Hand-over note after a visit to a maker of trailer frames.

They weld long seams by hand and can't staff a second shift. They want a six-axis arc-welding robot arm with a hollow wrist, so that the torch cable doesn't catch on clamps. Two integrators asked for the same, so plan on 300 a year. The controller comes in its own cabinet.

What they need:
- Payload 20 kg at the tool face. Reach 1,730 mm from the base's axis to the centre of the wrist.
- The base turns at least 300° in all, at 150°/s or more. The torch turns at least 360° about its own axis, at 350°/s or more.
- It carries an air-cooled 350 A MIG torch with an 18 mm cable. Their wire feeder weighs about 4 kg with its connection block, and we may place it where we like.
- It bolts to pedestals that they already have, with four M16 anchors on a 340 mm square. Foot and connectors must stay within 650 x 450 mm.
- Under 320 kg in all, lifted in one piece by a shop crane.
- Supply: three-phase 380 V, 5 kW.
- Two shifts a day among spatter, grinding dust and splashes: IP54.
- If the power fails, every joint must hold where it is. After a long weekend switched off, the arm must still know its position.
- A bumped torch must stop the arm.
- If control of one of the three large joints is lost at full speed, the arm must stop itself without breaking a casting.

The maker is a robot builder that casts and machines its own links. Its milling machine can't take a piece a metre long, and it has no boring mill.

# The design

**1. What the payload asks of six joints**

20 kg weighs 196 N. I number the joints J1 to J6 from the base. The links give 150 + 760 + √(200² + 795²) = 1,730 mm to the wrist centre. The tool face lies 100 mm further on. I rate the payload with its centre of mass up to 50 mm ahead of that face and 100 mm off its axis.

| Joint | Needs | Motor and reduction | Rated |
|---|---|---|---|
| J1 | 890 N m to reach 3.0 rad/s in 0.6 s (2 x 800 J / 3.0 / 0.6; energy estimated) | 3 kW, 100:1 | 980 N m |
| J2 | 196 x 1.73 = 340 N m, plus about 860 for the links (estimate) | 3 kW, 121:1 | 1,225 N m |
| J3 | 196 x 0.97 = 190 N m, plus about 180 (estimate) | 2 kW, 105:1 | 412 N m |
| J4 | 196 x √(0.15² + 0.1²) = 35 N m, plus about 6 for forearm and wrist (estimate) | 750 W, 100:1 | 43 N m |
| J5 | 35 N m likewise, plus about 2 for the wrist (estimate) | 400 W, 100:1 | 52 N m |
| J6 | 196 x 0.1 = 20 N m | 400 W, 71:1 | 22 N m |

The reducers set these ratings. At J2 the motor could give 14.3 x 121 x 0.8 = 1,380 N m, taking 80% efficiency.

**2. One arm, on the right**

The lower arm stands on the robot's right side only, with the J2 motor coaxial on the left. A fork with two arms would be stiffer, but that motor reaches 162 mm left of the centre plane, and a second arm would have to pass outside it.

The J3 motor and reducer sit at the elbow. Moving them to the shoulder with a parallelogram would save (8.5 + 9.3) x 9.81 x 0.76 = 133 N m at J2. But a parallelogram locks at its dead points, 180° apart, and I want 255° at J3 so that the arm can also work close to its base.

**3. A base that leaves its centre free**

A motor on the J1 axis would be simplest, but the harness has to rise there. So the motor stands 108 mm off centre. Its 29-tooth pinion drives a 79-tooth gear on a hollow 36.75:1 cycloidal reducer. A fixed tube of 60 mm bore keeps the 18, 17, 12 and 8 mm lines out of the grease.

The reducer's own pair of bearings carries the turret. It allows 2,450 N m of tilt in starts and stops, so the controller must limit J2 to 1,600 N m in its ramps, and to 1,450 N m with J3 under 20°.

**4. A wrist without a motor on it**

A J6 motor on the wrist would add a box 60 mm square and 124 mm long beside the torch, just where the clamps are. Both wrist motors therefore lie across the forearm's root, with a belt under each side cover.
- J5: a belt drives a strain-wave reducer in the right tine.
- J6: a belt drives a shaft on the J5 axis, then mitre gears, a spur pair and a hollow strain-wave reducer: 20/26 x 52/28 x 50 = 71:1.

The torch cable runs straight through. J4 leaves 50 mm. The grommet in the J6 tube leaves 26 mm, so the 18 mm cable has 4 mm all round. These large bores cost torque, which is why J4 and J6 have the thinnest margins in the wrist.

**5. Iron below, aluminium beyond**

Base, turret and lower arm are ductile iron, for stiffness. Elbow, forearm and wrist are aluminium A356, because each kilogram at the wrist centre costs 9.81 x 1.58 = 15.5 N m at J2. I leave out a balancer, but only if the weighed links keep J2 inside its rating.

Twelve M10 screws hold the arm to J2. At the 3,060 N m peak, with their radii adding up to 0.744 m and friction of 0.15, each must clamp with 27 kN. Ordered in class 12.9, they give about 50 kN.

**6. Stopping when control is lost**

- J1: a lug on the turret drags a steel block along a slot, which lets the turret turn ±178° before the block meets an end pad. Soft aluminium behind each end pad crushes by 20 mm: 800 J / 0.020 m = 40 kN on average. It is then replaced.
- J2 and J3: polyurethane blocks, backed by cast lugs, take an estimated 410 J and 295 J in 17 mm. That leaves out a motor that still drives: at J2 it adds up to 3,060 x 0.017 / 0.09 = 580 J.
- Every motor has a spring-applied brake. The torch's shock sensor opens the stop circuit.

**7. Feeder, leads and hoses**

The feeder sits on the elbow, in line with J4. On the turret it would need a torch cable that crosses J2 and J3.

- Motor and signal leads pass through the J1 tube. Those of J1 and J2 branch off in the turret; the rest go on in a 28 mm conduit inside the lower arm, to a domed cover on the elbow.
- The two wrist leads wind like clock springs round the J4 shaft. They wear, so they alone have a connector on the way, under the dome.
- The welding cable runs outside the arm in two clamps. The gas hose follows behind, with a loop at J2 and one at J3.
- Two lithium cells in the base keep the encoders' counts. Each has its own fuse and diode, so one can be changed while the other holds.

**Making**

- Links and covers: sand-cast, since 300 a year suits patterns. They need draft, and stock on every seat.
- Lower arm: 129 + 760 + 99 = 988 mm long, too long for the mill. A router roughs it, once a trial cut in ductile iron has shown it stiff enough, and its two reducer seats are ground in one holding.
- Coaxial seats are cut in one holding, or from one machined datum. This replaces the boring mill.
- Steel plates and sheet covers: laser-cut, and bent where needed.
- Shafts and the J1 and J6 cable tubes: turned C45. Pinions and the J6 gear: hobbed and case-hardened 16MnCr5.
- Bought: motors, reducers, bearings, seals, belts, five of the six pulleys, mitre gears, connectors, feeder and torch.

**Assembly and service**

1. Fit tube, stop and connector plate to the base.
2. Build the turret with its J1 reducer, set it on the base and screw it from below.
3. Add the J1 and J2 drives, then the lower arm with its buffers.
4. Build the elbow aside with its J3 and J4 drives, and screw it to the arm.
5. Add forearm, wrist, wrist motors and belts.
6. Draw in the harness, fit its plugs and close the covers.
7. Fit feeder and torch, grease, zero and calibrate.

Each belt is reached by taking off one cover; to change J4's, the torch cable must come out first. The cells are changed from outside with the power on, but with a stop button pressed, so that the drives are cut and the brakes closed. The screws between the J1 reducer and the base are reached only from below, so that job takes the robot off its pedestal.

The M16 eye on the elbow is the robot's only eye. An M10 eye on the turret would do for a guide rope, but someone might hang the robot from it, and it would be rated for only 230 kg, 48 kg less than the pieces add up to. So the rope goes through an anchor hole in the foot, and is drawn out before the robot is set down.

**Check**

| Target | Verdict |
|---|---|
| 20 kg | Not shown: for the load position in 1, J1 (890 of 980 N m), J2 at full stretch (1,200 of 1,225) and J4 (41 of 43) pass by under a tenth on estimates: to be tested with weighed links. J4 falls short with the load 100 mm ahead of the face (44 + 6 = 50 N m), and needs a larger reducer if the buyer's load lies there |
| Reach 1,730 mm | Met: 1,730 mm |
| Base 300°, 150°/s | Angle met: 350°. Geared for 172°/s, at 2,870 rpm, above the motor's rated 2,000 rpm: its supplier must confirm that speed, then to be tested under load |
| Torch 360°, 350°/s | Angle met: 440°. Geared for 427°/s at 5,080 rpm, under the motor's 6,000: to be tested under load |
| 350 A torch, 18 mm cable | Passage met, 26 mm at its narrowest. Cable life to be tested |
| Anchors, 650 x 450 mm | Anchors met: 340 mm square. Foot and sockets fit, at about 565 x 392 mm without the mating plugs, which have the other 85 mm: to be measured with them plugged in |
| Under 320 kg, one lift | About 250 kg planned, and perhaps 278 kg by adding up the pieces. Both are inside; to be weighed. The M16 eye is rated for 700 kg |
| 380 V, 5 kW | Voltage met. The motors add up to 9.6 kW but don't all peak together. Even so, J1 and J2 at rated torque and full speed take 980 x 3.0 + 1,225 x 2.43 = 5.9 kW: the controller must cap the sum, to be tested |
| IP54, two shifts | Missed as drawn: the conduit's openings in turret and dome have no seal in the model yet, and the grommets where the motor leads come out leave gaps round them. To be tested with seals added; the reducers' life is to be worked out |
| Hold, and keep position | Provided by brakes and cells: to be tested. J2's brake must be ordered for at least 1,200 / 121 = 9.9 N m |
| Bumped torch | Provided by sensor and stop circuit: to be tested |
| Runaway stop | Not shown: size blocks and cast lugs for a driving motor, then to be tested by crash |

These weak spots stay open:
- The conduit's loop at J3 tightens to a radius of about 55 mm at the ends of travel, so it needs a highly flexible conduit rated for that radius, or a longer loop.
- J2 can go past 120° forward only on a pedestal, whose height we must ask for.

design.py (build123d, millimetres) builds the pieces and their assembly, and ends with product, the parts list, where each made piece names the folder of its shop programs. Its other words: bodies: what moves as one, the first standing still; joins: how the copies of a body hold; joints: a tree, each at 0 in the pose drawn; stops: copies that meet at the end of a range; couples: gears, screws, belts and cables; followers: pushed along until they touch; cables: drawn only; order: each copy with the way it comes from, and how far; show: about six seconds of the product at work; stands: false if it is held, hung or bolted down; mounted: what a wall, door or bench holds; pushed: stays until it is moved on; in_place: wound, tied or threaded where it sits; yearly: how many are made in a year; spec: the ratings, loads, sizes and flows of such a product; drives: what moves each axis; tools: tool points with their payload; unit: two parts of one bought reducer or screw. Part 1 of 5:

FILE: design.py
"""Six-axis arc-welding arm with a hollow wrist: 20 kg, 1730 mm."""

import math
from collections import namedtuple
from functools import cache

from build123d import *


# ---------------------------------------------------------------- skeleton
# Each link has its own frame: x forward, y to the robot's left, z up.
J2_OUT, J2_UP, ARM_LENGTH, ELBOW_RISE, FOREARM_LENGTH, FLANGE_X = 150, 505, 760, 200, 795, 100
ARM_LEAN, FOREARM_PITCH, WRIST_BEND = 10, 22, 90
J2_AT, J3_AT, J4_AT, J5_AT = (J2_OUT, J2_UP), (0, ARM_LENGTH), (0, ELBOW_RISE), (FOREARM_LENGTH, 0)

BASE = TURRET = Rot(0, 0, -90)
ARM = TURRET * Pos(J2_OUT, 0, J2_UP) * Rot(0, -ARM_LEAN, 0)
ELBOW = ARM * Pos(0, 0, ARM_LENGTH) * Rot(0, ARM_LEAN - FOREARM_PITCH, 0)
FORE = ELBOW * Pos(0, 0, ELBOW_RISE)
WRIST = FORE * Pos(FOREARM_LENGTH, 0, 0) * Rot(0, WRIST_BEND, 0)

# ---------------------------------------------------------------- shop standards
DRAFT, STOCK, LEAD_IN = 1.5, 3, 0.5  # the castings' small fillets are left to the pattern maker
BREAK = 0.3  # cut edges that a hand meets are broken by so much
# Every ball bearing is C3, with its inner ring pressed on (k5) and its outer ring free to slide (H7); the large ones take two or three times these sizes
BEARING_PRESS, BEARING_SLIDE = 0.01, 0.01
PITCH = {3: 0.5, 4: 0.7, 5: 0.8, 6: 1, 8: 1.25, 10: 1.5, 12: 1.75, 14: 2, 16: 2}
CLEAR = {3: 3.4, 4: 4.5, 5: 5.5, 6: 6.6, 8: 9, 10: 11, 12: 13.5, 14: 15.5, 16: 17.5}
WAYS = {"+X": (1, 0, 0), "-X": (-1, 0, 0), "+Y": (0, 1, 0), "-Y": (0, -1, 0), "+Z": (0, 0, 1), "-Z": (0, 0, -1)}
CUT, CENTRE = Mode.SUBTRACT, (0, 0)

# A machined feature opens toward `way`; its places are the two other coordinates, in the order x, y, z.
Holes = namedtuple("Holes", "way face places d depth thread reamed blind fine", defaults=(0, False, False, 0))
Seat = namedtuple("Seat", "way floor height size places cored fit", defaults=((CENTRE,), 0, False))


def tapped(way, face, places, m, length):
    return Holes(way, face, places, m, length + math.ceil(3 * PITCH[m]), length)


def pitch_of(h):
    return h.fine or PITCH[h.d]


def pin_holes(way, face, places, d, depth):
    """Blind, reamed H7."""
    return Holes(way, face, places, d, depth, reamed=True, blind=True)


def grease_port(way, face, places, depth):
    """M8 x 1, for a taper plug DIN 906, which tightens in the thread."""
    return Holes(way, face, places, 8, depth, 12, fine=1)


def zero_notch(way, face, inner, outer, angle, about=CENTRE, deep=4):
    """With an axis at zero, a 4 mm gauge key drops into the notches of both its links."""
    return Seat(way, face - sign(way) * deep, deep, [(*polar(r, [angle], about)[0], 2) for r in (inner + 2, outer + 2)])


def ring(circle, count, start=0, about=CENTRE):
    return polar(circle / 2, [start + 360 * k / count for k in range(count)], about)


def polar(r, angles, about=CENTRE):
    return [(about[0] + r * math.cos(math.radians(a)), about[1] + r * math.sin(math.radians(a))) for a in angles]


def grid(us, vs):
    return [(u, v) for u in us for v in vs]


def point(axis, level, place=CENTRE):
    u, v = place
    return Vector({"X": (level, u, v), "Y": (u, level, v), "Z": (u, v, level)}[axis[-1]])


def across(axis, level):
    return {"X": Plane.YZ.offset(level), "Y": Plane.XZ.offset(-level), "Z": Plane.XY.offset(level)}[axis[-1]]


def facing(way, level, place=CENTRE, turn=0):
    """The place of a piece whose own z points along `way`."""
    return Plane(point(way, level, place), across(way, 0).x_dir, WAYS[way]).location * Rot(0, 0, turn)


def sign(way):
    return 1 if way[0] == "+" else -1


def rounded(u0, u1, v0, v1, r):
    return [(u1 - r, v0 + r, r), (u1 - r, v1 - r, r), (u0 + r, v1 - r, r), (u0 + r, v0 + r, r)]


def tangents(circles):
    """The outward normal of the line from each circle (u, v, r) to the next, anticlockwise; r < 0 is a hollow."""
    normals = []
    for (u, v, r), (u2, v2, r2) in zip(circles, circles[1:] + circles[:1]):
        a = math.atan2(v2 - v, u2 - u) - math.acos((r - r2) / math.hypot(u2 - u, v2 - v))
        normals.append(Vector(math.cos(a), math.sin(a)))
    return normals


def outline(circles, inset=0.0):
    """Arcs and tangent lines round these circles, drawn `inset` further in."""
    if len(circles) == 1:
        return Wire.make_circle(circles[0][2] - inset, Plane(circles[0][:2]))
    normals, arcs = tangents(circles), []
    for (u, v, r), a, b in zip(circles, normals[-1:] + normals, normals):
        turn = math.copysign(1, r)
        middle = Vector(b.Y - a.Y, a.X - b.X).normalized() * turn
        left = turn * max(turn * (r - inset), 1)
        centre = Vector(u, v) + middle * ((r - inset - left) / max(middle.dot(a), 0.2))
        arcs.append([centre + n * left for n in (a, middle, b)])
    return Wire([e for arc, after in zip(arcs, arcs[1:] + arcs[:1]) for e in (Edge.make_three_point_arc(*arc), Edge.make_line(arc[2], after[0]))])


def stack(axis, circles, rows, ruled=True):
    """A solid through one outline at several (level, inset)."""
    return Solid.make_loft([across(axis, level) * outline(circles, inset) for level, inset in rows], ruled)


def drafted(axis, circles, a, b, parting, inset=0.0, angle=DRAFT):
    """A cast body from level a to b that narrows away from the parting (widens, with a negative angle)."""
    levels = sorted({a, b, min(max(parting, min(a, b)), max(a, b))})
    return stack(axis, circles, [(h, inset + abs(h - parting) * math.tan(math.radians(angle))) for h in levels])


def prism(axis, circles, a, b, inset=0.0):
    return Solid.extrude(across(axis, a) * Face(outline(circles, inset)), point(axis, b - a))


def rod(axis, d, a, b, place=CENTRE):
    return Solid.make_cylinder(d / 2, abs(b - a), Plane(facing("+" + axis[-1], min(a, b), place)))


def turned(profile, axis="Z", place=CENTRE):
    """A profile of (diameter, level) revolved about an axis."""
    section = Face(Wire.make_polygon([(d / 2, 0, h) for d, h in profile]))
    return facing("+" + axis[-1], 0, place) * Solid.revolve(section, 360, Axis.Z)


def dome(rim, top, reach, inset=0.0):
    """Rows that round a cover from its rim over to its top, `reach` further in."""
    return [(rim + (top - rim) * math.sin(t), inset + reach * (1 - math.cos(t)) + abs(top - rim) * math.sin(t) * 0.04)
            for t in (math.radians(a) for a in (0, 14, 28, 42, 56, 70, 84))]


def cutter(f, place):
    if isinstance(f, Holes):
        core = f.d - pitch_of(f) if 0 < f.thread < f.depth else f.d
        step = [(f.d, -f.thread), (core, -f.thread)] if core < f.d else []
        return facing(f.way, f.face, place) * turned([(0, 0), (f.d, 0), *step, (core, -f.depth), (0, -f.depth)])
    if isinstance(f.size, list):
        return prism(f.way, f.size, f.floor, f.floor + sign(f.way) * f.height)
    mouth = [(f.size, f.height - LEAD_IN), (f.size + 2 * LEAD_IN, f.height)] if f.fit else [(f.size, f.height)]
    return facing(f.way, f.floor, place) * turned([(0, 0), (f.size, 0), *mouth, (0, f.height)])


def machine(*features, frame=Location()):
    """Takes seats and holes out of the part that is being built."""
    for f in features:
        add([frame * cutter(f, place) for place in f.places], mode=CUT)


def swung(circles, angle, about=CENTRE):
    """These circles, turned anticlockwise about the origin and then moved to `about`."""
    c, s = math.cos(math.radians(angle)), math.sin(math.radians(angle))
    return [(about[0] + u * c - v * s, about[1] + u * s + v * c, r) for u, v, r in circles]


# ---------------------------------------------------------------- bought servo motors
# The flange face is z = 0, the shaft points to +z
Servo = namedtuple("Servo", "frame spigot circle screw flange shaft shaft_length key stack brake cap cap_length end_screw socket")
BIG_SERVO = Servo(130, 110, 145, 8, 12, 22, 55, 6, 140, 42, 84, 34, 6, 16)
ELBOW_SERVO = BIG_SERVO._replace(stack=92)
ROLL_SERVO = Servo(80, 70, 90, 5, 8, 19, 35, 6, 92, 36, 62, 28, 6, 16)
WRIST_SERVO = Servo(60, 50, 70, 4, 8, 14, 30, 5, 72, 30, 48, 22, 5, 8)
SPIGOT_H, COLLAR_H = 3, 5
KEYS = {2: (1.2, 1), 3: (1.8, 1.4), 5: (3, 2.3), 6: (3.5, 2.8)}  # DIN 6885, by the key's width: depth in the shaft and in the hub


def servo_bolts(s, about=CENTRE):
    return ring(s.circle, 4, 45, about)


def servo_shell(s):
    """The square body, fluted at its corners for the flange screws."""
    with BuildSketch() as shell:
        RectangleRounded(s.frame, s.frame, s.frame / 10)
        with Locations(*ring(s.circle + 2.4 * s.screw, 4, 45)):
            Circle(2.4 * s.screw, mode=CUT)
    return shell.sketch


def make_stator(s):
    with BuildPart() as stator:
        with BuildSketch():
            RectangleRounded(s.frame, s.frame, s.frame / 10)
        extrude(amount=-s.flange)
        extrude(servo_shell(s), amount=-s.stack)
        add(rod("Z", s.spigot - 0.04, 0, SPIGOT_H))
        add(turned([(0, SPIGOT_H), (s.shaft + 4.4, SPIGOT_H), (s.shaft + 4.4, -14), (0.5 * s.frame + 1, -14), (0.5 * s.frame + 1, 6 - s.stack),
                    (s.shaft + 4.4, 6 - s.stack), (s.shaft + 4.4, -s.stack), (0, -s.stack)]), mode=CUT)
        machine(Holes("+Z", 0, servo_bolts(s), CLEAR[s.screw], s.flange))
    return stator.part


def make_rotor(s):
    with BuildPart() as rotor:
        tail, neck, iron = -s.stack - s.brake - 10, s.shaft + 4, 0.5 * s.frame
        add(turned([(0, s.shaft_length), (s.shaft - 1, s.shaft_length), (s.shaft, s.shaft_length - 0.5), (s.shaft, COLLAR_H), (neck, COLLAR_H), (neck, -18), (iron, -18),
                    (iron, 10 - s.stack), (neck, 10 - s.stack), (neck, -s.stack - s.brake + 2), (9, -s.stack - s.brake + 2), (9, tail), (0, tail)]))
        add(shaft_key(s.shaft, s.key, COLLAR_H + 3, s.shaft_length - 2))
        machine(Holes("+Z", s.shaft_length, [CENTRE], s.end_screw, 18))
    return rotor.part


def make_brake(s):
    with BuildPart() as brake:
        extrude(Pos(0, 0, -s.stack) * servo_shell(s), amount=-s.brake)
        add(rod("Z", s.shaft + 4.4, -s.stack, -s.stack - s.brake), mode=CUT)
        add(rod("Y", max(s.frame / 5, 16), 0, s.frame / 2 + s.socket, (0, -s.stack - s.brake / 2)) - rod("Z", 40, 0, -300))  # power and brake socket; on frame 60 it takes the encoder's cores too
    return brake.part


def make_encoder(s):
    top = -s.stack - s.brake
    with BuildPart() as encoder:
        add(rod("Z", s.cap, top, top - s.cap_length))
        fillet(encoder.edges().sort_by(Axis.Z)[0], s.cap / 14)
        if s.frame > 60:
            add(rod("Y", s.cap / 4.5, 0, s.frame / 2 - 1, (0, top - s.cap_length / 2 + 1)))  # signal socket
        add(rod("Z", 9.4, top, top - 11), mode=CUT)
    return encoder.part


def shaft_key(d, width, a, b):
    """DIN 6885 A; its flanks, h9, bear in the hub's keyway, JS9."""
    return prism("Y", [(0, a + width / 2, width / 2), (0, b - width / 2, width / 2)], d / 2 - KEYS[width][0], d / 2 - KEYS[width][0] + width)


def keyseat(d, width, a, b):
    return Seat("+Y", d / 2 - KEYS[width][0], KEYS[width][0], [(0, z, width / 2) for z in (a + width / 2, b - width / 2)])


def keyway(d, width, a, b):
    return Solid.make_box(width, d / 2 + KEYS[width][1], b - a, Plane((-width / 2, 0, a)))


# ---------------------------------------------------------------- base
FOOT, FOOT_T, DRUM_D, DRUM_TOP, DRUM_WALL = rounded(-258, 196, -196, 196, 20), 22, 386, 160, 8
BOX_BACK, BOX_TOP, NECK_TOP = -332, 148, 141  # the neck lies 8 below the turret's lug, but for the stop's pad, which is milled
BASE_BOX, BASE_NECK = rounded(BOX_BACK - STOCK - 2, -232, -164, 164, 16), rounded(-250, -140, -116, 116, 10)
DECK_UNDER, DECK_TOP, DECK_T = 98, 118, 16  # the reducer's deck
DECK_RIB, DECK_RIB_T, DECK_RIB_ANGLES = [(90, 100), (90, 90), (190, 24), (190, 100)], 9, (30, 90, 140, 220, 270, 330)  # under the deck, out to the drum: (radius, height)
DECK_FACE = DECK_UNDER - STOCK + DECK_T
BOX_WINDOW = rounded(-120, 120, 22, 126, 6)
ANCHORS = grid((-170, 170), (-170, 170))  # M16 anchors
J1_OUTPUT_BOLTS = [p for a in (0, 120, 240) for p in polar(68, (a - 24, a, a + 24))]
J1_OUTPUT_D, J1_TUBE_D = 176, 68
PLATE_SCREWS = grid((-128, 0, 128), (16, 132))
O_RING, O_RING_GAP = 2.5, 2  # each O-ring is squeezed by a fifth
J1_DOWEL_AT, J1_GREASE_AT, BASE_EARTH_AT = polar(68, (180, 300, 60))  # between the clusters of bolts
J1_ZERO_AT, ZERO_PIN = (-180, 104), 6  # with J1 at zero a gauge pin drops through the table into the base
# The J1 stop: the turret's lug drags a steel block along a slot until it meets a pad, at 178 degrees either way.
# Behind each pad a block of soft aluminium takes the 800 J of a crash at full speed and reach in 20 mm
STOP_X, STOP_FLOOR, STOP_SEAT, STOP_FOOT, STOP_TRAVEL = (-233, -197), 130, 145, 46, 23
STOP_TOOTH, STOP_TOOTH_TOP, STOP_PAD, CRUSH_BLOCK, KEEPER_T = rounded(-226, -198, -12, 12, 2), 160, 6, (16, 45), 2  # crush block: width, length
STOP_MIDDLE, STOP_END = sum(STOP_X) / 2, STOP_FOOT / 2 + STOP_TRAVEL + STOP_PAD + CRUSH_BLOCK[1]
CRUSH_SCREWS = grid([STOP_MIDDLE], (6 - STOP_END, STOP_END - 6))
KEEPER_SCREWS = grid([STOP_X[0] - 6], (-30, 30))
DRAINS = Holes("+Z", DECK_FACE, ring(300, 6), CLEAR[6], DECK_T)  # they also hold the casting on the mill
BASE_CUTS = dict(
    sole=Seat("-Z", 0, STOCK + 1, rounded(-345, 215, -215, 215, 32)),
    bolt_face=Seat("-Z", DECK_UNDER, STOCK + 1, 166, cored=60),
    grease=grease_port("-Z", DECK_UNDER, [J1_GREASE_AT], DECK_TOP - DECK_UNDER + 1),
    earth=tapped("-Z", DECK_UNDER, [BASE_EARTH_AT], 5, 11),
    anchors=Holes("-Z", 0, ANCHORS, 18, FOOT_T + 1),
    dowels=Holes("-Z", 0, grid([-210], (-170, 170)), 12, FOOT_T + 1, reamed=True),
    bolts=Holes("-Z", DECK_UNDER, J1_OUTPUT_BOLTS, CLEAR[12], DECK_TOP - DECK_UNDER),
    deck=Seat("+Z", DECK_TOP + 4, STOCK + 1, 204, cored=60),
    pilot=Seat("+Z", DECK_TOP, 4, J1_OUTPUT_D, cored=60, fit=True),
    o_ring=Seat("+Z", DECK_TOP - O_RING_GAP, O_RING_GAP, 77, cored=60),
    tube_seat=Seat("+Z", DECK_TOP - 12, 12 - O_RING_GAP, J1_TUBE_D, cored=60, fit=True),
    washers=Seat("+Z", FOOT_T - 1, 2, 32, ANCHORS),
    carrier_dowel=pin_holes("+Z", DECK_TOP, [J1_DOWEL_AT], 10, 13),
    zero=pin_holes("+Z", NECK_TOP, [J1_ZERO_AT], ZERO_PIN, 12),
    keeper_seat=Seat("+Z", STOP_SEAT, STOCK, rounded(STOP_X[0] - 14, STOP_X[1] + 2, -130, 130, 9)),
    stop_slot=Seat("+Z", STOP_FLOOR, STOP_SEAT - STOP_FLOOR, rounded(*STOP_X, -STOP_END, STOP_END, 6.5)),
    crush_screws=Holes("+Z", STOP_FLOOR, CRUSH_SCREWS, 4, 9, 9),
    keeper_screws=tapped("+Z", STOP_SEAT, KEEPER_SCREWS, 4, 8),
    back=Seat("-X", BOX_BACK, STOCK + 4, rounded(-185, 185, -20, 170, 32)),
    plate_screws=Holes("-X", BOX_BACK, PLATE_SCREWS, 5, 12, 12),
)


@cache
def base_body():
    inside = DRUM_D - 2 * DRUM_WALL
    with BuildPart() as body:
        add(drafted("Z", FOOT, -STOCK, FOOT_T, -STOCK))
        add(turned([(0, FOOT_T - 2), (DRUM_D + 4, FOOT_T - 2), (DRUM_D + 4, FOOT_T), (DRUM_D + 1, FOOT_T + 4), (DRUM_D - 5, DRUM_TOP), (0, DRUM_TOP)]))
        add(drafted("Z", BASE_BOX, -STOCK, BOX_TOP, -STOCK))
        add(drafted("Z", BASE_NECK, 0, NECK_TOP, -STOCK))
        add(drafted("Z", rounded(-250, STOP_X[1] + 1, -STOP_END - 9, STOP_END + 9, 4), NECK_TOP - 2, BOX_TOP, NECK_TOP - 2))
        add(turned([(inside - 4, DRUM_TOP), (inside - 7, DECK_FACE + 6), (inside - 19, DECK_FACE), (226, DECK_FACE), (196, DECK_TOP + 4 + STOCK),
                    (0, DECK_TOP + 4 + STOCK), (0, DRUM_TOP)]), mode=CUT)
    return body.part


@cache
def base_room():
    inside = DRUM_D - 2 * DRUM_WALL
    with BuildPart() as room:
        add(turned([(0, -30), (inside + 3, -30), (inside - 2, DECK_UNDER - 14), (inside - 22, DECK_UNDER - STOCK), (60, DECK_UNDER - STOCK), (60, DECK_TOP + 30), (0, DECK_TOP + 30)]))
        rib = Solid.extrude(Face(Wire.make_polygon([(r, -DECK_RIB_T / 2, z) for r, z in DECK_RIB])), (0, DECK_RIB_T, 0))
        add([Rot(0, 0, angle) * rib for angle in DECK_RIB_ANGLES], mode=CUT)
        add(prism("X", rounded(-105, 105, 8, 92, 10), -260, -120))
        add(prism("X", rounded(-105, 105, 60, 122, 10), -260, -150) - rod("Z", DRUM_D - 2, 0, 200))
        add(prism("Z", rounded(BOX_BACK + 12, -244, -153, 153, 8), 8, BOX_TOP - 8))
        add(prism("X", BOX_WINDOW, BOX_BACK - 35, BOX_BACK + 20))
    return room.part


def make_base():
    with BuildPart() as base:
        add(base_body())
        add(base_room(), mode=CUT)
        machine(DRAINS, *BASE_CUTS.values())
    return base.part


STOP_BLOCK_FOOT, STOP_FOOT_TOP = rounded(STOP_X[0] + 0.3, STOP_X[1] - 0.3, -STOP_FOOT / 2, STOP_FOOT / 2, 2), STOP_SEAT - 0.3


def make_stop_block():
    with BuildPart() as block:
        add([prism("Z", STOP_BLOCK_FOOT, STOP_FLOOR, STOP_FOOT_TOP), prism("Z", STOP_TOOTH, STOP_FOOT_TOP, STOP_TOOTH_TOP)])
    return block.part


CRUSH_HOLE = Holes("+Z", STOP_SEAT, CRUSH_SCREWS[1:], CLEAR[4], STOP_SEAT - STOP_FLOOR)


def make_crush_block():
    with BuildPart() as block:
        with BuildSketch(Plane.XY.offset(STOP_FLOOR)):
            with Locations((STOP_MIDDLE, STOP_END - CRUSH_BLOCK[1] / 2)):
                Rectangle(*CRUSH_BLOCK)
        extrude(amount=STOP_SEAT - STOP_FLOOR)
        machine(CRUSH_HOLE)
    return block.part


def make_stop_pad():
    with BuildPart() as pad:
        with Locations((STOP_MIDDLE, STOP_END - CRUSH_BLOCK[1] - STOP_PAD / 2, (STOP_FLOOR + STOP_SEAT) / 2)):
            Box(CRUSH_BLOCK[0], STOP_PAD, STOP_SEAT - STOP_FLOOR - 1)
    return pad.part


def keeper_sketch():
    """It laps over the stop block's foot and both crush blocks, and leaves the tooth free."""
    with BuildSketch() as keeper:
        add(sheet_sketch(rounded(STOP_X[0] - 12, STOP_X[1] - 6, -STOP_END - 4, STOP_END + 4, 5), (CLEAR[4], CRUSH_SCREWS + KEEPER_SCREWS)))
        add(Face(outline(rounded(STOP_X[0] + 6, 0, -62, 62, 3))), mode=CUT)
    return keeper.sketch


def make_stop_keeper():
    return make_plate(keeper_sketch(), KEEPER_T)


# ---------------------------------------------------------------- turret
TABLE_D, TABLE_UNDER, TABLE_TOP, J1_LUG_UNDER = 456, 165, 184, 149
J1_LUG = (198, 227, 18)  # from and to its radius, half width
J1_FACE, J1_CASE_D, J1_CASE_BOLTS = 168, 199, ring(233, 16, 131.25)
J1_MODULE, J1_GEAR_TEETH, J1_PINION_TEETH, J1_GEAR_Z = 2, 79, 29, (204, 222)
J1_MOTOR_ANGLE = 120
J1_MOTOR_AT = polar(J1_MODULE * (J1_GEAR_TEETH + J1_PINION_TEETH) / 2, [J1_MOTOR_ANGLE])[0]
J1_MOTOR_Z, PINION_FLOOR, GEAR_ROOF, GEAR_CASE_TOP = 266, 198, 226, 239
GEAR_BEARING, J1_SEAL = (80, 100, 10), (J1_TUBE_D, 85, 8)  # 6816
J1_SEAL_Z = GEAR_ROOF + GEAR_BEARING[2] + 1
J2_FACE, J2_MOTOR_Y, J2_CASE_D, J2_HOUSING_R, COLUMN_WALL = -100, -54, 192, 128, 9  # motor pad, pilot and wall
J2_CASE_BOLTS = ring(212, 16, 11.25, J2_AT)
WING_Y, CABLE_BOX_SIDE, CABLE_BOX_TOP = 106, -212, 282
CABLE_BOX = [(38, 186, 14), (36, 212, 16), (-16, 264, 18), (-182, 270, 14), (-180, 186, 16)]
SIDE_COVER_SCREWS, SIDE_EAR_AT, SIDE_EAR_T = [(-170, 192), (-60, 192), (30, 193), (-26, 277), (-130, 273), (-188, 250)], (5, 259), 9
LID_X, LID_Z, LID_RISE, RAMP_FOOT, RAMP_ANGLE = (-196, -83), CABLE_BOX_TOP - 4, 18, -170, 30  # the top cover climbs a ramp to the hood
RAMP_SLOPE = math.tan(math.radians(RAMP_ANGLE))
HOOD, HOOD_Y = [(28, 230, 14), (24, 282, 18), (-182, 286, 14), (-180, 230, 14)], -112  # it shuts the cables in over the J1 tube
TOP_WINDOW, TOP_COVER_SCREWS = rounded(-178, -100, -190, -5, 10), (grid((-187, -90), [-196]), grid((-187, -90), (-123, 6)))
CONDUIT_D, CONDUIT_EXIT, HOSE_EAR_AT = 28, (-194, 240), (46, 648)
LEAD_HOLE, TURRET_GROMMET = (-152, 246), (29, 34, 13)  # grommet: bore, outside, length
TOOLING_HOLES = Holes("-Z", TABLE_UNDER + 5, [(140, 60), (30, 188), (-180, 60), (-160, -30), (-130, -125)], CLEAR[6], 24)  # they hold the casting on the machine
CLIPS_AT, CABLE_BOX_FLOOR = [(-131, -100), (-113, -144)], 193  # the clips that hold the trunks and the conduit
CLIP_HOLES = Holes("-Z", TABLE_UNDER + 5, CLIPS_AT, 6, 24, 24)
TURRET_EARTH = Holes("-Z", TABLE_UNDER + 4, [(-171, -62)], 5, 25, 25)
# Grease goes in at one end of each cycloidal reducer and comes out at the other
J1_GREASE = grease_port("+Z", GEAR_CASE_TOP + 3, [(48, 52)], 18)
SKIRT_ROWS = [(180, 168, -166, -198), (240, 188, -152, -178), (300, 209, -134, -158), (356, 228, -112, -132)]
TURRET_CUTS = dict(
    face=Seat("-Z", J1_FACE, 12, 256, cored=190),
    lug=Seat("-Z", J1_LUG_UNDER, STOCK, rounded(J1_LUG[0] - 6, J1_LUG[1] + 6, -J1_LUG[2] - 6, J1_LUG[2] + 6, 11)),
    pilot=Seat("-Z", J1_FACE + 22, 22, J1_CASE_D, cored=174, fit=True),
    bearing=Seat("-Z", GEAR_ROOF + GEAR_BEARING[2], GEAR_BEARING[2], GEAR_BEARING[1] + 2 * BEARING_SLIDE, cored=72, fit=True),
    relief=Seat("-Z", J1_SEAL_Z, 1, GEAR_BEARING[1] - 6, cored=72),
    seal=Seat("-Z", J1_SEAL_Z + J1_SEAL[2], J1_SEAL[2], J1_SEAL[1], cored=72, fit=True),
    j1_zero=Holes("-Z", TABLE_UNDER + 8, [J1_ZERO_AT], ZERO_PIN, 17, reamed=True),
    case_bolts=tapped("-Z", J1_FACE, J1_CASE_BOLTS, 10, 18),
    j1_pad=Seat("+Z", J1_MOTOR_Z, STOCK + 1, rounded(J1_MOTOR_AT[0] - 72, J1_MOTOR_AT[0] + 72, J1_MOTOR_AT[1] - 68, J1_MOTOR_AT[1] + 78, 11)),
    j1_spigot=Seat("+Z", J1_MOTOR_Z - 5, 5, BIG_SERVO.spigot, [J1_MOTOR_AT], cored=96, fit=True),
    j1_motor_bolts=tapped("+Z", J1_MOTOR_Z, servo_bolts(BIG_SERVO, J1_MOTOR_AT), 8, 15),
    lid=Seat("+Z", LID_Z, 10, rounded(-215, -60, -235, RAMP_FOOT, 9)),
    hood=Seat("+Z", LID_Z + LID_RISE, 8, rounded(-215, LID_X[1] + 2, -150, 40, 9)),
    lid_screws=tapped("+Z", LID_Z, TOP_COVER_SCREWS[0], 4, 8),
    hood_screws=tapped("+Z", LID_Z + LID_RISE, TOP_COVER_SCREWS[1], 4, 10),
    ramp_end=Seat("+Z", LID_Z, 8, rounded(LID_X[1] + 1, -23, RAMP_FOOT - 20, -135, 9)),  # the ramp's cutter runs out over it
    j2_face=Seat("-Y", J2_FACE, STOCK + 1, 290, [J2_AT], cored=184),  # as far out as the arm's rim sweeps
    j2_pilot=Seat("-Y", J2_FACE + 24, 24, J2_CASE_D, [J2_AT], cored=120, fit=True),
    j2_bolts=tapped("-Y", J2_FACE, J2_CASE_BOLTS, 8, 18),
    side=Seat("-Y", CABLE_BOX_SIDE, STOCK + 1, rounded(-215, 75, 186, 305, 11)),
    side_screws=tapped("-Y", CABLE_BOX_SIDE, SIDE_COVER_SCREWS, 4, 9),
    side_ear=Holes("-Y", CABLE_BOX_SIDE, [SIDE_EAR_AT], 4, SIDE_EAR_T, SIDE_EAR_T),
    j2_pad=Seat("+Y", J2_MOTOR_Y, STOCK + 1, 184, [J2_AT], cored=70),
    j2_spigot=Seat("+Y", J2_MOTOR_Y - 5, 5, BIG_SERVO.spigot, [J2_AT], cored=70, fit=True),
    j2_motor_bolts=tapped("+Y", J2_MOTOR_Y, servo_bolts(BIG_SERVO, J2_AT), 8, 15),
    j2_grease=grease_port("+Y", J2_MOTOR_Y, [(J2_OUT, J2_UP + 80)], 23),
    j2_zero=zero_notch("-Y", J2_FACE, 120, 132, 0, J2_AT),
    hose_clip=Holes("+Y", 0, [HOSE_EAR_AT], 5, 12, 9),
)


def column(ys, inset=0.0):
    """The turret's upright: its front runs from the round table out to the J2 housing."""
    def side(y):
        lean = abs(y) * math.tan(math.radians(DRAFT))
        return across("Y", y) * outline([(math.sqrt(196**2 - y * y) - 24 - lean, 172, 20), (*J2_AT, J2_HOUSING_R + 2.5 - lean), (32 + lean, 172, 20)], inset)
    return Solid.make_loft([side(y) for y in ys])


def skirt(inset=0.0):
    """The flare from the upright's right side down to the table."""
    def plan(z, front, middle, back):
        a, b, c = (front - 3 * inset, -93 + inset / 2, z), (110 - inset / 2, middle + inset, z), (inset + 28, back + inset, z)
        return Wire([Edge.make_three_point_arc(a, b, c), *Wire.make_polygon([c, (inset + 25, -70, z), (front - 3 * inset - 6, -70, z), a], close=False).edges()])
    return Solid.make_loft([plan(*row) for row in SKIRT_ROWS])


def ramp(stock=0):
    """What lies over the ramp's face, from the box's back to the front of the top cover."""
    run, z = 30 / RAMP_SLOPE, LID_Z + stock
    section = Wire.make_polygon([(-215, RAMP_FOOT, z), (-215, RAMP_FOOT + run, z + 30), (-215, RAMP_FOOT, z + 30)])
    return Solid.extrude(Face(section), (215 + LID_X[1] + 6, 0, 0))


@cache
def turret_blocks():
    """Table, gear case, motor pad, cable box and hood."""
    x, y = J1_MOTOR_AT
    with BuildPart() as blocks:
        add(turned([(0, TABLE_UNDER - 3), (TABLE_D - 10, TABLE_UNDER - 3), (TABLE_D, TABLE_UNDER + 2), (TABLE_D, TABLE_TOP - 1), (TABLE_D - 12, TABLE_TOP + 5), (0, TABLE_TOP + 5)]))
        add(drafted("Y", rounded(-300, 300, TABLE_UNDER - 2.5, TABLE_TOP + 3.5, 2), -240, 240, 0, angle=1.05), mode=Mode.INTERSECT)  # draft on the table
        add(turned([(0, TABLE_TOP - 4), (290, TABLE_TOP - 4), (260, 197), (204, 204), (190, GEAR_CASE_TOP - 2), (118, GEAR_CASE_TOP + 3), (98, 253), (92, J1_MOTOR_Z), (0, J1_MOTOR_Z + 3)]))
        add(drafted("Y", rounded(x - 70, x + 70, 176, J1_MOTOR_Z + STOCK + 1, 8), 0, y + 70, 0, angle=1))
        add(drafted("Y", CABLE_BOX, CABLE_BOX_SIDE - STOCK, 22, 0, -3.5, 1))
        add(drafted("Y", HOOD, HOOD_Y, 22, 0, -3.5, 1))
        add(drafted("Y", [(LID_X[1] - 10, 230, 6), (LID_X[1] - 8, 294, 6), *HOOD[2:]], RAMP_FOOT, 0, 0, -3.5, 1) - ramp(STOCK))
        add(drafted("Y", rounded(*J1_LUG[:2], J1_LUG_UNDER - 2, 176, 3), -J1_LUG[2], J1_LUG[2], 0))  # J1 stop lug
    return blocks.part


def wing_block():
    """The upright's front, carried on round the J2 motor's side; the wing is its skin."""
    return column((0, 35, 70, WING_Y)) & prism("X", [(WING_Y - 20, 180, 20), (WING_Y - 50, 345, 49), (-8, 525, 10), (-30, 180, 10)], 40, 300)


@cache
def turret_body():
    with BuildPart() as body:
        add(column((J2_FACE, -66, -33, 0)))
        add(wing_block() - Pos(-13, 0, 3) * column((-1, 35, 70, WING_Y + 1)))
        add(drafted("Y", [(*J2_AT, J2_HOUSING_R - 2)], J2_FACE - STOCK, J2_FACE + 1, J2_FACE + 1))
        add(prism("X", [(5, 522, 1), (30, 680, 1), (-40, 680, 1)], 0, 320), mode=CUT)  # the shoulder falls away to the wing
        add(drafted("Y", [(58, 652, 10), (36, 652, 10), (40, 545, 10), (66, 585, 10)], -44, 0, 0))  # hose ear
        add(skirt() & drafted("Y", rounded(-20, 300, 100, SKIRT_ROWS[-1][0] + 3, 5), -220, 0, 0, angle=3))
        add(Solid.make_box(700, 700, 70, Plane((-350, -350, TABLE_TOP - 76))), mode=CUT)
        add(turret_blocks())
        add(turned([(0, J2_FACE - 5), (J2_CASE_D - 2 * STOCK + 1, J2_FACE - 5), (J2_CASE_D - 2 * STOCK, J2_FACE + 21), (124, J2_FACE + 21), (116, J2_FACE + 28), (0, J2_FACE + 28)],
                   "+Y", J2_AT), mode=CUT)
    return body.part


@cache
def turret_rooms():
    """The hollow of the upright, and the gear and cable room."""
    with BuildPart() as upright:
        add(column((J2_FACE + COLUMN_WALL, -58, -29, 1), COLUMN_WALL))
        add(skirt(COLUMN_WALL) & Solid.make_box(300, 300, 130, Plane((0, -250, 210))))
        add(turret_blocks(), mode=CUT)
        add(turned([(0, J2_FACE - 20), (264, J2_FACE - 20), (264, J2_FACE + 29), (184, J2_FACE + 29), (176, J2_MOTOR_Y + STOCK), (0, J2_MOTOR_Y + STOCK)], "+Y", J2_AT), mode=CUT)
        add(rod("Y", 70, J2_FACE + 20, J2_MOTOR_Y + 10, J2_AT))
    with BuildPart() as cables:
        add(prism("Y", [(22, 206, 8), (20, 226, 8), (-20, 262, 8), (-172, 260, 8), (-172, 206, 8)], CABLE_BOX_SIDE - 10, 10))
        add(prism("Y", rounded(-189, 24, CABLE_BOX_FLOOR, 240, 8), CABLE_BOX_SIDE + 14, 14))
        add(prism("Y", [(23, 240, 8), (20, 277, 11), (-172, 280, 8), (-172, 240, 8)], HOOD_Y + 10, 13))
        add(turned([(0, 185), (274, 185), (264, 199), (208, 206), (194, GEAR_CASE_TOP), (120, GEAR_CASE_TOP + 5), (100, 254), (0, 254)]), mode=CUT)
        add(prism("Z", TOP_WINDOW, 255, LID_Z + LID_RISE + 14))
        add(prism("X", rounded(CABLE_BOX_SIDE - 12, CONDUIT_EXIT[0] + 17, 222, 262, 10), -20, 58))
        add(prism("Y", [(*SIDE_EAR_AT, 5.5), (-6, 268, 5)], CABLE_BOX_SIDE - 12, CABLE_BOX_SIDE + SIDE_EAR_T), mode=CUT)
        add(rod("Y", TURRET_GROMMET[1], 0, 30, LEAD_HOLE))
        add(turned([(0, 150), (J1_CASE_D - 2 * STOCK, 150), (J1_CASE_D - 2 * STOCK, J1_FACE + 19), (176, J1_FACE + 19), (174, GEAR_ROOF), (72, GEAR_ROOF), (72, 253), (30, 266), (0, 266)]))
        add(turned([(0, PINION_FLOOR), (72, PINION_FLOOR), (96, PINION_FLOOR + 12), (96, J1_MOTOR_Z + 10), (0, J1_MOTOR_Z + 10)], "Z", J1_MOTOR_AT))
        add(turned([(272, 150), (426, 150), (424, TABLE_TOP - 10), (276, TABLE_TOP - 6)]) - Solid.make_box(60, 50, 50, Plane((196, -25, 140))))
    return upright.part, cables.part


def make_turret():
    with BuildPart() as turret:
        add(turret_body())
        add(turret_rooms(), mode=CUT)
        add(ramp(), mode=CUT)
        machine(TOOLING_HOLES, CLIP_HOLES, TURRET_EARTH, J1_GREASE, *TURRET_CUTS.values())
    return turret.part


# ---------------------------------------------------------------- lower arm
ARM_SIDE = [(0, 0, 128), (565, 390, -550), (0, ARM_LENGTH, 98)]
ARM_PARTING, ARM_WALL, POCKET_FLOOR, ARM_SEAT_Y, J2_RIM, J3_RIM = -176, 7, -172, -148, -102, -122  # wall and seats
# (z, and y of the outer face behind, at and ahead of its crest): the arm bows outward to clear the elbow
ARM_CREST = [(-140, -188, -191, -188), (-28, -186, -194, -191), (84, -154, -208, -200), (196, -172, -241, -202), (308, -194, -257, -189), (420, -192, -257, -180), (532, -174, -245, -177),
             (644, -160, -212, -190), (756, -186, -193, -189), (868, -188, -191, -188)]
ARM_BACK = [(-120, -180, 21), (-139, 82, 40), (-166 + 300, 320, -300), (-166 + 330, 430, -330), (-219, 655, 100), (-140, 900, 21), (-300, 900, 20), (-300, -180, 20)]
ARM_POCKETS = [(0, 0, 113), (-34, 160, 48)], [(-22, 632, 38), (0, ARM_LENGTH, 84)]
J2_OUTPUT_D, J3_OUTPUT_D = 160, 140
J2_OUTPUT_BOLTS = [p for a in (90, 210, 330) for p in polar(67, (a - 17.5, a, a + 17.5)) + polar(47, [a])]
J3_OUTPUT_BOLTS = polar(52, (-33, 0, 33, 147, 180, 213))
GREASE_HOLES = [(33, -64), (12, ARM_LENGTH + 52)]
CONDUIT_CLIPS_AT, CONDUIT_CLIP_Y = [(-4, 164), (4, 650)], POCKET_FLOOR - 1
CLAMPS, CLAMP_Y, CLAMP_PITCH = [(-46, 268), (-42, 535)], (-257, -248.5), 40
J2_DOWEL_AT, J3_DOWEL_AT, ARM_EARTH_AT = polar(62, [30])[0], (0, -52), (69, 69)
# The J2 and J3 stops: blocks of hard polyurethane, each with its back on a milled flank of a cast lug. Their screws lie along the stroke, and only keep them in place.
# At full speed and rated load J2 brings 410 J and J3 295 J
BUFFER_W, BUFFER_T, BUFFER_FOOT, BUFFER_SCREW = 40, 40, 8, 6  # width, thickness along the stroke, what lies under the screw's head, thread
Buffer = namedtuple("Buffer", "angle face middle about y")  # its back lies toward `angle` in the arm's side view; face and middle are measured along and across that way
J2_RANGE, J3_RANGE, J2_OVERRUN, J3_OVERRUN = (-85, 150), (-85, 170), 3, 1.5
UPRIGHT_FRONT, UPRIGHT_BACK = -19, 179  # the ways that the flanks of the turret's upright face
J2_BUFFER_Y, J2_BUFFER_ARM, J3_BUFFER_Y, J3_BUFFER_R, HORN_ANGLE, HORN_HALF = (-100, -68), 90, (-116, -91), 124, 38, 15
J2_BUFFERS = [Buffer(UPRIGHT_FRONT + J2_RANGE[1] + J2_OVERRUN, J2_HOUSING_R, -J2_BUFFER_ARM, CENTRE, J2_BUFFER_Y),
              Buffer(UPRIGHT_BACK + J2_RANGE[0] - J2_OVERRUN, J2_HOUSING_R, J2_BUFFER_ARM, CENTRE, J2_BUFFER_Y)]
J3_BUFFERS = [Buffer(HORN_ANGLE + J3_RANGE[1] + J3_OVERRUN + 90, HORN_HALF, -J3_BUFFER_R, J3_AT, J3_BUFFER_Y),
              Buffer(HORN_ANGLE + J3_RANGE[0] - J3_OVERRUN - 90, HORN_HALF, J3_BUFFER_R, J3_AT, J3_BUFFER_Y)]
J2_LUG = [(-70, 168, 4), (-39, 198, 5), (-72, 216, 12), (-106, 196, 8), (-109, 169, 5)]
J2_LUG_FOOT = [(-14, 110, 18), (-18, 166, 8), *J2_LUG[1:4], (-108, 130, 6), (-66, 90, 18)]  # it ties the lug to the hub
J3_LUG = [(x, ARM_LENGTH + z, 4) for x, z in ((-96, -115), (-78, -137), (31, -153), (51, -140), (28, -115), (-64, -101))]
BUFFER_THREAD = tapped("+Z", 0, [CENTRE], BUFFER_SCREW, 12)
TOOLING_BOSSES = [((16, 140), -114), ((-4, 188), -132)]  # place and face of two flat bosses on the sloping inner side, on which the drill starts square
TOOLING_ENDS = [*(Holes("+Y", face, [at], CLEAR[6], 20) for at, face in TOOLING_BOSSES),
                Holes("+Y", J3_BUFFER_Y[1], [(-40, 632), (-8, 632)], CLEAR[6], 50)]  # they hold the casting on the machine


def buffer_place(b):
    """The middle of a buffer's back, with z toward its face."""
    (x, z, _), = swung([(b.face + BUFFER_T, b.middle, 0)], b.angle, b.about)
    (dx, dz), = polar(1, [b.angle + 180])
    return Plane((x, sum(b.y) / 2, z), (0, 1, 0), (dx, 0, dz)).location


def buffer_seat(b):
    return Seat("+Y", b.y[0] - 2, b.y[1] - b.y[0] + 2, swung(rounded(b.face + BUFFER_T - 18, b.face + BUFFER_T, b.middle - BUFFER_W / 2 - 12, b.middle + BUFFER_W / 2 + 12, 8.5), b.angle, b.about))


HOSE_CLIP_HOLE = Holes("+Y", -166, [(-84, 375)], 5, 9, 9)  # in the inner face
ARM_CUTS = dict(
    j2_rim=Seat("+Y", J2_RIM, STOCK + 1, 330, cored=226),
    **{f"buffer_{k}": buffer_seat(b) for k, b in enumerate(J2_BUFFERS + J3_BUFFERS)},
    j2_zero=zero_notch("+Y", J2_RIM, 120, 132, 0),
    j2_dowel=pin_holes("+Y", ARM_SEAT_Y, [J2_DOWEL_AT], 10, 13),
    j2_cup=Seat("+Y", -133, 31, 236, cored=190),
    j2_step=Seat("+Y", ARM_SEAT_Y + 5, 10 + STOCK, 198),
    j2_pilot=Seat("+Y", ARM_SEAT_Y, 5, J2_OUTPUT_D, fit=True),
    j2_bolts=Holes("+Y", ARM_SEAT_Y, J2_OUTPUT_BOLTS, CLEAR[10], 24 + STOCK),
    j3_rim=Seat("+Y", J3_RIM, STOCK + 1, 204, [J3_AT], cored=158),
    j3_cup=Seat("+Y", ARM_SEAT_Y + 5, 21, 166, [J3_AT]),
    j3_pilot=Seat("+Y", ARM_SEAT_Y, 5, J3_OUTPUT_D, [J3_AT], fit=True),
    reliefs=Seat("+Y", ARM_SEAT_Y - 1, 1, 40, [CENTRE, J3_AT]),  # the grinding wheel runs out into them
    j3_bolts=Holes("+Y", ARM_SEAT_Y, [(x, z + ARM_LENGTH) for x, z in J3_OUTPUT_BOLTS], CLEAR[14], 24 + STOCK),
    j3_dowel=pin_holes("+Y", ARM_SEAT_Y, [(J3_DOWEL_AT[0], ARM_LENGTH + J3_DOWEL_AT[1])], 10, 13),
    j3_zero=zero_notch("+Y", J3_RIM, 90, 102, 0, J3_AT),
    earth=tapped("-Y", POCKET_FLOOR, [ARM_EARTH_AT], 5, 11),
    **{f"clip_seat_{k}": Seat("-Y", CONDUIT_CLIP_Y, STOCK, rounded(x - 14, x + 12, z - 11, z + 11, 8.5)) for k, (x, z) in enumerate(CONDUIT_CLIPS_AT)},
    **{f"clip_{k}": tapped("-Y", CONDUIT_CLIP_Y, [at], 6, 12) for k, at in enumerate(CONDUIT_CLIPS_AT)},
    j2_heads=Seat("-Y", POCKET_FLOOR, STOCK + 1, 216),
    j3_heads=Seat("-Y", POCKET_FLOOR, STOCK + 1, 158, [J3_AT]),
    **{f"{end}_grease": grease_port("-Y", POCKET_FLOOR, [at], 25) for end, at in zip(("j2", "j3"), GREASE_HOLES)},
    **{f"pad_{k}": Seat("-Y", y, 8, rounded(x - 36, x + 36, z - 13, z + 13, 9)) for k, ((x, z), y) in enumerate(zip(CLAMPS, CLAMP_Y))},
    **{f"clamp_{k}": tapped("-Y", y, grid((x - CLAMP_PITCH / 2, x + CLAMP_PITCH / 2), [z]), 5, 8) for k, ((x, z), y) in enumerate(zip(CLAMPS, CLAMP_Y))},
)


def arm_blank(inset=0.0):
    def crest(z, *ys):
        a, b, c = [(x, y + inset, z) for x, y in zip((-230, -45, 140), ys)]
        return Wire([Edge.make_three_point_arc(a, b, c), *Wire.make_polygon([c, (140, -60, z), (-230, -60, z), a], close=False).edges()])
    with BuildPart() as blank:
        add(drafted("Y", ARM_SIDE, -270, -90, ARM_PARTING + 2 * inset, inset - 1))
        add(Solid.make_loft([crest(*row) for row in ARM_CREST]), mode=Mode.INTERSECT)
        fillet(blank.faces().filter_by(GeomType.BSPLINE)[0].edges(), 9 - inset / 2)
        add(prism("X", ARM_BACK, -200, 200, inset), mode=Mode.INTERSECT)
    return blank.part


@cache
def arm_body():
    with BuildPart() as body:
        add(arm_blank())
        add([drafted("Y", rounded(x - 30, x + 30, z - 11, z + 11, 9), y - STOCK / 2, y + 12, y + 12, angle=4) for (x, z), y in zip(CLAMPS, CLAMP_Y)])
        add([drafted("Y", lug, foot, top, top, -more, -1)
             for lug, foot, top, more in ((J2_LUG_FOOT, -162, J2_RIM - 4, 1), (J2_LUG, J2_RIM - 6, J2_BUFFER_Y[1], 0), (J3_LUG, -135, J3_BUFFER_Y[1], 0))])
        add([drafted("Y", [(*at, 7)], face - 10, face, face, angle=-5) for at, face in TOOLING_BOSSES])
        add(turned([(0, -90), (231, -90), (229, -130), (194, -130), (190, ARM_SEAT_Y + 5 + STOCK), (0, ARM_SEAT_Y + 5 + STOCK)], "+Y"), mode=CUT)
        add(turned([(0, -110), (161, -110), (159, ARM_SEAT_Y + 5 + STOCK), (0, ARM_SEAT_Y + 5 + STOCK)], "+Y", J3_AT), mode=CUT)
    return body.part

@cache
def arm_room():
    with BuildPart() as room:
        add(arm_blank(ARM_WALL) & Solid.make_box(400, 300, 600, Plane((-200, -330, 85))))
        add([rod("Y", 2 * r + 4, POCKET_FLOOR - STOCK, -80, (x, z)) for x, z, r in ARM_SIDE[::2]], mode=CUT)
        add([Solid.make_box(400, 100, 110, Plane((-200, -330, z))) for z in (60, 605)], mode=CUT)
        add([prism("Y", J2_LUG_FOOT, -164, -60, -3), prism("Y", [(-104, 612, 4), (80, 598, 4), (80, 690, 4), (-104, 690, 4)], -136, -60)], mode=CUT)  # backing for the lugs
        add([prism("Y", [(0.8 * x, z + lean, 10), (x, z, 10)], POCKET_FLOOR - STOCK, -90) for (x, z), lean in zip(CONDUIT_CLIPS_AT, (-44, 20))], mode=CUT)
        add([prism("Y", rounded(x - 27, x + 27, z - 9, z + 9, 8), y - 5, y + 14) for (x, z), y in zip(CLAMPS, CLAMP_Y)], mode=CUT)
        add([drafted("Y", pocket, -285, POCKET_FLOOR - STOCK, POCKET_FLOOR - STOCK, angle=-DRAFT) for pocket in ARM_POCKETS])
    return room.part


def make_lower_arm():
    with BuildPart() as arm:
        add(arm_body())
        add(arm_room(), mode=CUT)
        machine(*TOOLING_ENDS, HOSE_CLIP_HOLE, *ARM_CUTS.values())
        for b in J2_BUFFERS + J3_BUFFERS:
            machine(BUFFER_THREAD, frame=buffer_place(b))
    return arm.part


# ---------------------------------------------------------------- elbow
ELBOW_SIDE = [(0, 0, 102), (262, 152, 20), (255, 200, 15), (135, 200, 15), (108, 119, -12), (-52, 92, 12)]
ELBOW_RIGHT, ELBOW_LEFT, J3_FACE, J3_MOTOR_Y, J3_CASE_D, BRACKET_Z = -48, 34, -90, -32, 160, 101
J3_CASE_BOLTS = ring(175, 16, 11.25)
BARREL_D, J4_BACK, J4_FRONT, J4_CASE_D, J4_BEARING = 160, 118, 289, 118, (110, 140, 16)  # reducer and bearing
J4_CASE_BOLTS, J4_BEARING_X = ring(131, 12, 15, J4_AT), J4_FRONT - 29
J4_MOTOR_AT = (124, ELBOW_RISE + 18)
BELT_CASE = [(0, ELBOW_RISE + 4, 90), (*J4_MOTOR_AT, 72)]
BELT_CASE_SCREWS = polar(84.5, (100, 170, 235), BELT_CASE[0][:2]) + polar(66.5, (-75, 0, 88), J4_MOTOR_AT)
J4_PLATE_SCREWS = [(J4_MOTOR_AT[0] + y, J4_MOTOR_AT[1] + z) for y, z in ((-30, -52), (-30, 52), (50, -8), (50, 8))]
DOME_Y, DOME_TOP = -132, -177
DOME_SIDE = [(210, 174, 54), (210, 224, 54), (172, 231, 46), (168, 164, 44)]
DOME_SCREWS = [(204, 272.5), (168, 271.5), (258.5, 224), (258.5, 182), (204, 125.5), (131, 220)]
BRACKET_SCREWS = grid((-48, 12), (-30, 22))
STRUT_POCKET = [(112, 0, 6), (222, 113, 6), (166, 111, 8), (108, 119, -40), (82, 70, 6), (0, 0, -101)]  # it leaves a thick wall at the throat, behind the barrel
HORN_R, HORN_Y = (106, 144), -115  # the horn that meets the arm's buffers: from and to its radius, and its end
HORN = swung(rounded(*HORN_R, -HORN_HALF, HORN_HALF, 4), HORN_ANGLE)
HORN_ROOT = swung([(HORN_R[1] - 4, HORN_HALF - 4, 6.5), (80, 34, 8), (80, -34, 8), (HORN_R[1] - 4, 4 - HORN_HALF, 6.5)], HORN_ANGLE)
GREASE_BOSS_AT, BOSS_Y, STRUT_BOSSES = (94, -30), -65, [(108, 52, 13, -56), (152, 97, 14, -54)]  # low bosses on the strut: place, radius, face
HUB_BOSS = (42, -86, 11, -62)  # it runs on as a rib under the hub
HORN_FLANK = Rot(0, -HORN_ANGLE, 0) * facing("-Z", -HORN_HALF, (sum(HORN_R) / 2, (HORN_Y + J3_FACE) / 2))
HORN_HOLE = tapped("+Z", 0, [CENTRE], 6, 9)  # spare
J3_GREASE = grease_port("+X", GREASE_BOSS_AT[0] + 12, [(BOSS_Y, GREASE_BOSS_AT[1])], 52)  # drilled through as the way out for the grease
ELBOW_LEAD_HOLE, LEAD_BOSS_Y, ELBOW_GROMMET = (196, 151), 76, (26, 30, 13)
LEAD_DUCT_D, LEAD_DUCT_Y = 35, (-40, LEAD_BOSS_Y)  # it takes the fixed leads across the barrel, behind the two that wind
# The robot is lifted by one M16 eye on the barrel, in the pose as drawn: the eye is then 1 m above the centre of mass, and the robot hangs within 4 degrees.
LIFT_EYE_AT, LIFT_EYE_Z = (236, 0), ELBOW_RISE + 100
JUNCTION_AT, SPOUT_ANGLE, JUNCTION_FEET = (196, 196), 52, [(-52, 27), (-30, -43), (42, -26)]  # the bracket under the dome, and its screws, along and across the spout from there
JUNCTION = facing("-Y", DOME_Y, JUNCTION_AT, SPOUT_ANGLE)
HARNESS_SCREWS = [(p.X, p.Z) for p in ((JUNCTION * Pos(*at)).position for at in JUNCTION_FEET)]
J4_FLOAT, GUIDE_D, GUIDE_COLLAR = 0.5, 134, (138, 2)  # the room to each side of the bearing's outer ring; the guide in which the wrist leads wind, and its collar
GUIDE_X = (216, J4_BEARING_X - J4_FLOAT - GUIDE_COLLAR[1], J4_BEARING_X - J4_FLOAT)
GUIDE_SCREW_AT, GUIDE_SCREW_Y = (250, ELBOW_RISE), 76.5  # a sunk screw behind the J4 motor; its tip stands in the guide's wall, and keeps the guide from turning when it is cold
ELBOW_CUTS = dict(
    j3_face=Seat("-Y", J3_FACE, STOCK + 1, 204, cored=152),
    j3_pilot=Seat("-Y", J3_FACE + 16, 16, J3_CASE_D, cored=130, fit=True),
    j3_bolts=tapped("-Y", J3_FACE, J3_CASE_BOLTS, 8, 20),
    dome_face=Seat("-Y", DOME_Y, STOCK + 1, rounded(110, 285, 105, 305, 32)),
    dome_screws=tapped("-Y", DOME_Y, DOME_SCREWS, 4, 9),
    harness_screws=tapped("-Y", DOME_Y, HARNESS_SCREWS, 4, 9),
    horn=Seat("-Y", HORN_Y, STOCK + 1, swung(rounded(HORN_R[0] - 8, HORN_R[1] + 8, -HORN_HALF - 8, HORN_HALF + 8, 11), HORN_ANGLE)),
    j3_zero=zero_notch("-Y", J3_FACE, 90, 102, 0),
    j3_pad=Seat("+Y", J3_MOTOR_Y, STOCK + 1, 176, cored=64),
    j3_spigot=Seat("+Y", J3_MOTOR_Y - 5, 5, ELBOW_SERVO.spigot, cored=64, fit=True),
    j3_motor_bolts=tapped("+Y", J3_MOTOR_Y, servo_bolts(ELBOW_SERVO), 8, 16),
    lead_way=Seat("+Y", 10, LEAD_BOSS_Y - 10, LEAD_DUCT_D, [ELBOW_LEAD_HOLE], fit=True),
    guide_head=Seat("+Y", GUIDE_SCREW_Y, 5, 8, [GUIDE_SCREW_AT]),
    guide_screw=Holes("+Y", GUIDE_SCREW_Y, [GUIDE_SCREW_AT], 4, 12, 12),
    back=Seat("-X", J4_BACK, 2 * STOCK + 2, rounded(-130, 235, 111, 305, 32)),
    j4_pilot=Seat("-X", J4_BACK + 18, 18, J4_CASE_D, [J4_AT], cored=112, fit=True),
    j4_bolts=tapped("-X", J4_BACK, J4_CASE_BOLTS, 5, 12),
    window=Seat("-X", J4_BACK + 20, 20, rounded(J4_MOTOR_AT[0] - 42, J4_MOTOR_AT[0] + 43, J4_MOTOR_AT[1] - 42, J4_MOTOR_AT[1] + 42, 9)),
    plate_screws=tapped("-X", J4_BACK, J4_PLATE_SCREWS, 5, 10),
    case_screws=tapped("-X", J4_BACK, BELT_CASE_SCREWS, 4, 9),
    front=Seat("+X", J4_FRONT, STOCK + 2, BARREL_D + 6, [J4_AT], cored=130),
    bearing=Seat("+X", GUIDE_X[1], J4_FRONT - GUIDE_X[1], J4_BEARING[1] + 2 * BEARING_SLIDE, [J4_AT], cored=130, fit=True),
    guide=Seat("+X", 234, GUIDE_X[1] - 234, GUIDE_D, [J4_AT], cored=130, fit=True),
    j4_zero=zero_notch("+X", J4_FRONT, 75, 83, -90, J4_AT, 3),
    eye_seat=Seat("+Z", LIFT_EYE_Z, STOCK + 1, 46, [LIFT_EYE_AT]),
    eye=Holes("+Z", LIFT_EYE_Z, [LIFT_EYE_AT], 16, 32, 32),
    shelf=Seat("+Z", BRACKET_Z, 6, rounded(-80, 36, -62, 56, 11)),
    shelf_screws=tapped("+Z", BRACKET_Z, BRACKET_SCREWS, 6, 10),
)


@cache
def elbow_body():
    with BuildPart() as body:
        add(drafted("Y", ELBOW_SIDE, ELBOW_RIGHT, ELBOW_LEFT, 0))
        fillet(body.faces().sort_by(Axis.Y)[0].edges() + body.faces().sort_by(Axis.Y)[-1].edges(), 7)
        add(turned([(0, J3_FACE - STOCK), (194, J3_FACE - STOCK), (198, ELBOW_RIGHT + 10), (0, ELBOW_RIGHT + 10)], "+Y"))
        add(drafted("Y", [(0.75 * GREASE_BOSS_AT[0], 0.75 * GREASE_BOSS_AT[1], 13), (*GREASE_BOSS_AT, 12)], J3_FACE + 4, ELBOW_RIGHT + 10, ELBOW_RIGHT + 10))
        add([drafted("Y", HORN_ROOT, J3_FACE + 4, 0, J3_FACE + 4, angle=-DRAFT), drafted("Y", HORN, HORN_Y - STOCK, J3_FACE + 5, HORN_Y - STOCK, -1.5, -1)])
        add([drafted("Y", [(x, z, r + 4)], face, ELBOW_RIGHT + 10, ELBOW_RIGHT + 10, angle=12) for x, z, r, face in STRUT_BOSSES])
        add(drafted("Y", [HUB_BOSS[:3]], HUB_BOSS[3], ELBOW_LEFT - 8, 0))
        add(drafted("Y", [(*ELBOW_LEAD_HOLE, 26), (222, 152, 22)], 0, LEAD_BOSS_Y, 0))
        add(drafted("Y", rounded(LIFT_EYE_AT[0] - 19, LIFT_EYE_AT[0] + 19, ELBOW_RISE + 60, LIFT_EYE_Z + STOCK, 4), -18, 18, 0))
        add(turned([(0, J4_BACK + 4), (BARREL_D + 2, J4_BACK + 4), (BARREL_D, J4_FRONT + STOCK - 1), (0, J4_FRONT + STOCK + 1)], "X", J4_AT))
        add(prism("X", BELT_CASE, 100, 150) & drafted("Y", rounded(J4_BACK - 6, J4_BACK + 18, 0, 400, 3), -100, 210, 0, angle=1))
        add(drafted("Y", DOME_SIDE, DOME_Y - STOCK, 0, 0, -3.5, 1.2))
        add(turned([(0, J3_FACE - 5), (J3_CASE_D - 2 * STOCK + 1, J3_FACE - 5), (J3_CASE_D - 2 * STOCK, J3_FACE + 13), (132, J3_FACE + 13), (124, J3_FACE + 45), (0, J3_FACE + 45)], "+Y"),
            mode=CUT)
    return body.part


@cache
def elbow_rooms():
    """The barrel with its window under the dome; the motor's well and the pocket in the strut."""
    with BuildPart() as barrel:
        add(turned([(0, J4_BACK - 30), (J4_CASE_D - 2 * STOCK, J4_BACK - 30), (J4_CASE_D - 2 * STOCK, J4_BACK + 16), (124, J4_BACK + 20), (138, J4_BACK + 30), (138, 236), (130, 240),
                    (130, J4_FRONT + 30), (0, J4_FRONT + 30)], "X", J4_AT))
        add(prism("Y", [(212, 174, 34), (212, 224, 34), (178, 226, 30), (176, 168, 30)], DOME_Y - 30, -30))
        add(prism("Y", [(210, 174, 46), (210, 224, 46), (176, 228, 38), (174, 168, 36)], DOME_Y + 16, -30))
        add([rod("Y", 16, DOME_Y - 30, DOME_Y + 22, at) for at in HARNESS_SCREWS], mode=CUT)
        add(rod("Y", LEAD_DUCT_D + 3, LEAD_DUCT_Y[0], ELBOW_CUTS["lead_way"].floor + 2, ELBOW_LEAD_HOLE))
    with BuildPart() as well:
        add(drafted("Y", [(0, 0, 89)], J3_MOTOR_Y + STOCK, ELBOW_LEFT + 25, J3_MOTOR_Y + STOCK, angle=-DRAFT))
        add(drafted("Y", STRUT_POCKET, ELBOW_RIGHT + 12, ELBOW_LEFT + 25, ELBOW_RIGHT + 12, angle=-DRAFT))
        add(rod("Y", 64, J3_FACE + 20, J3_MOTOR_Y + 10))
    return barrel.part, well.part


def make_elbow():
    with BuildPart() as elbow:
        add(elbow_body())
        add(elbow_rooms(), mode=CUT)
        add(prism("Y", HORN, HORN_Y, J3_FACE, -4) - prism("Y", HORN, HORN_Y, J3_FACE), mode=CUT)
        machine(J3_GREASE, *ELBOW_CUTS.values())
        machine(HORN_HOLE, frame=HORN_FLANK)
    return elbow.part
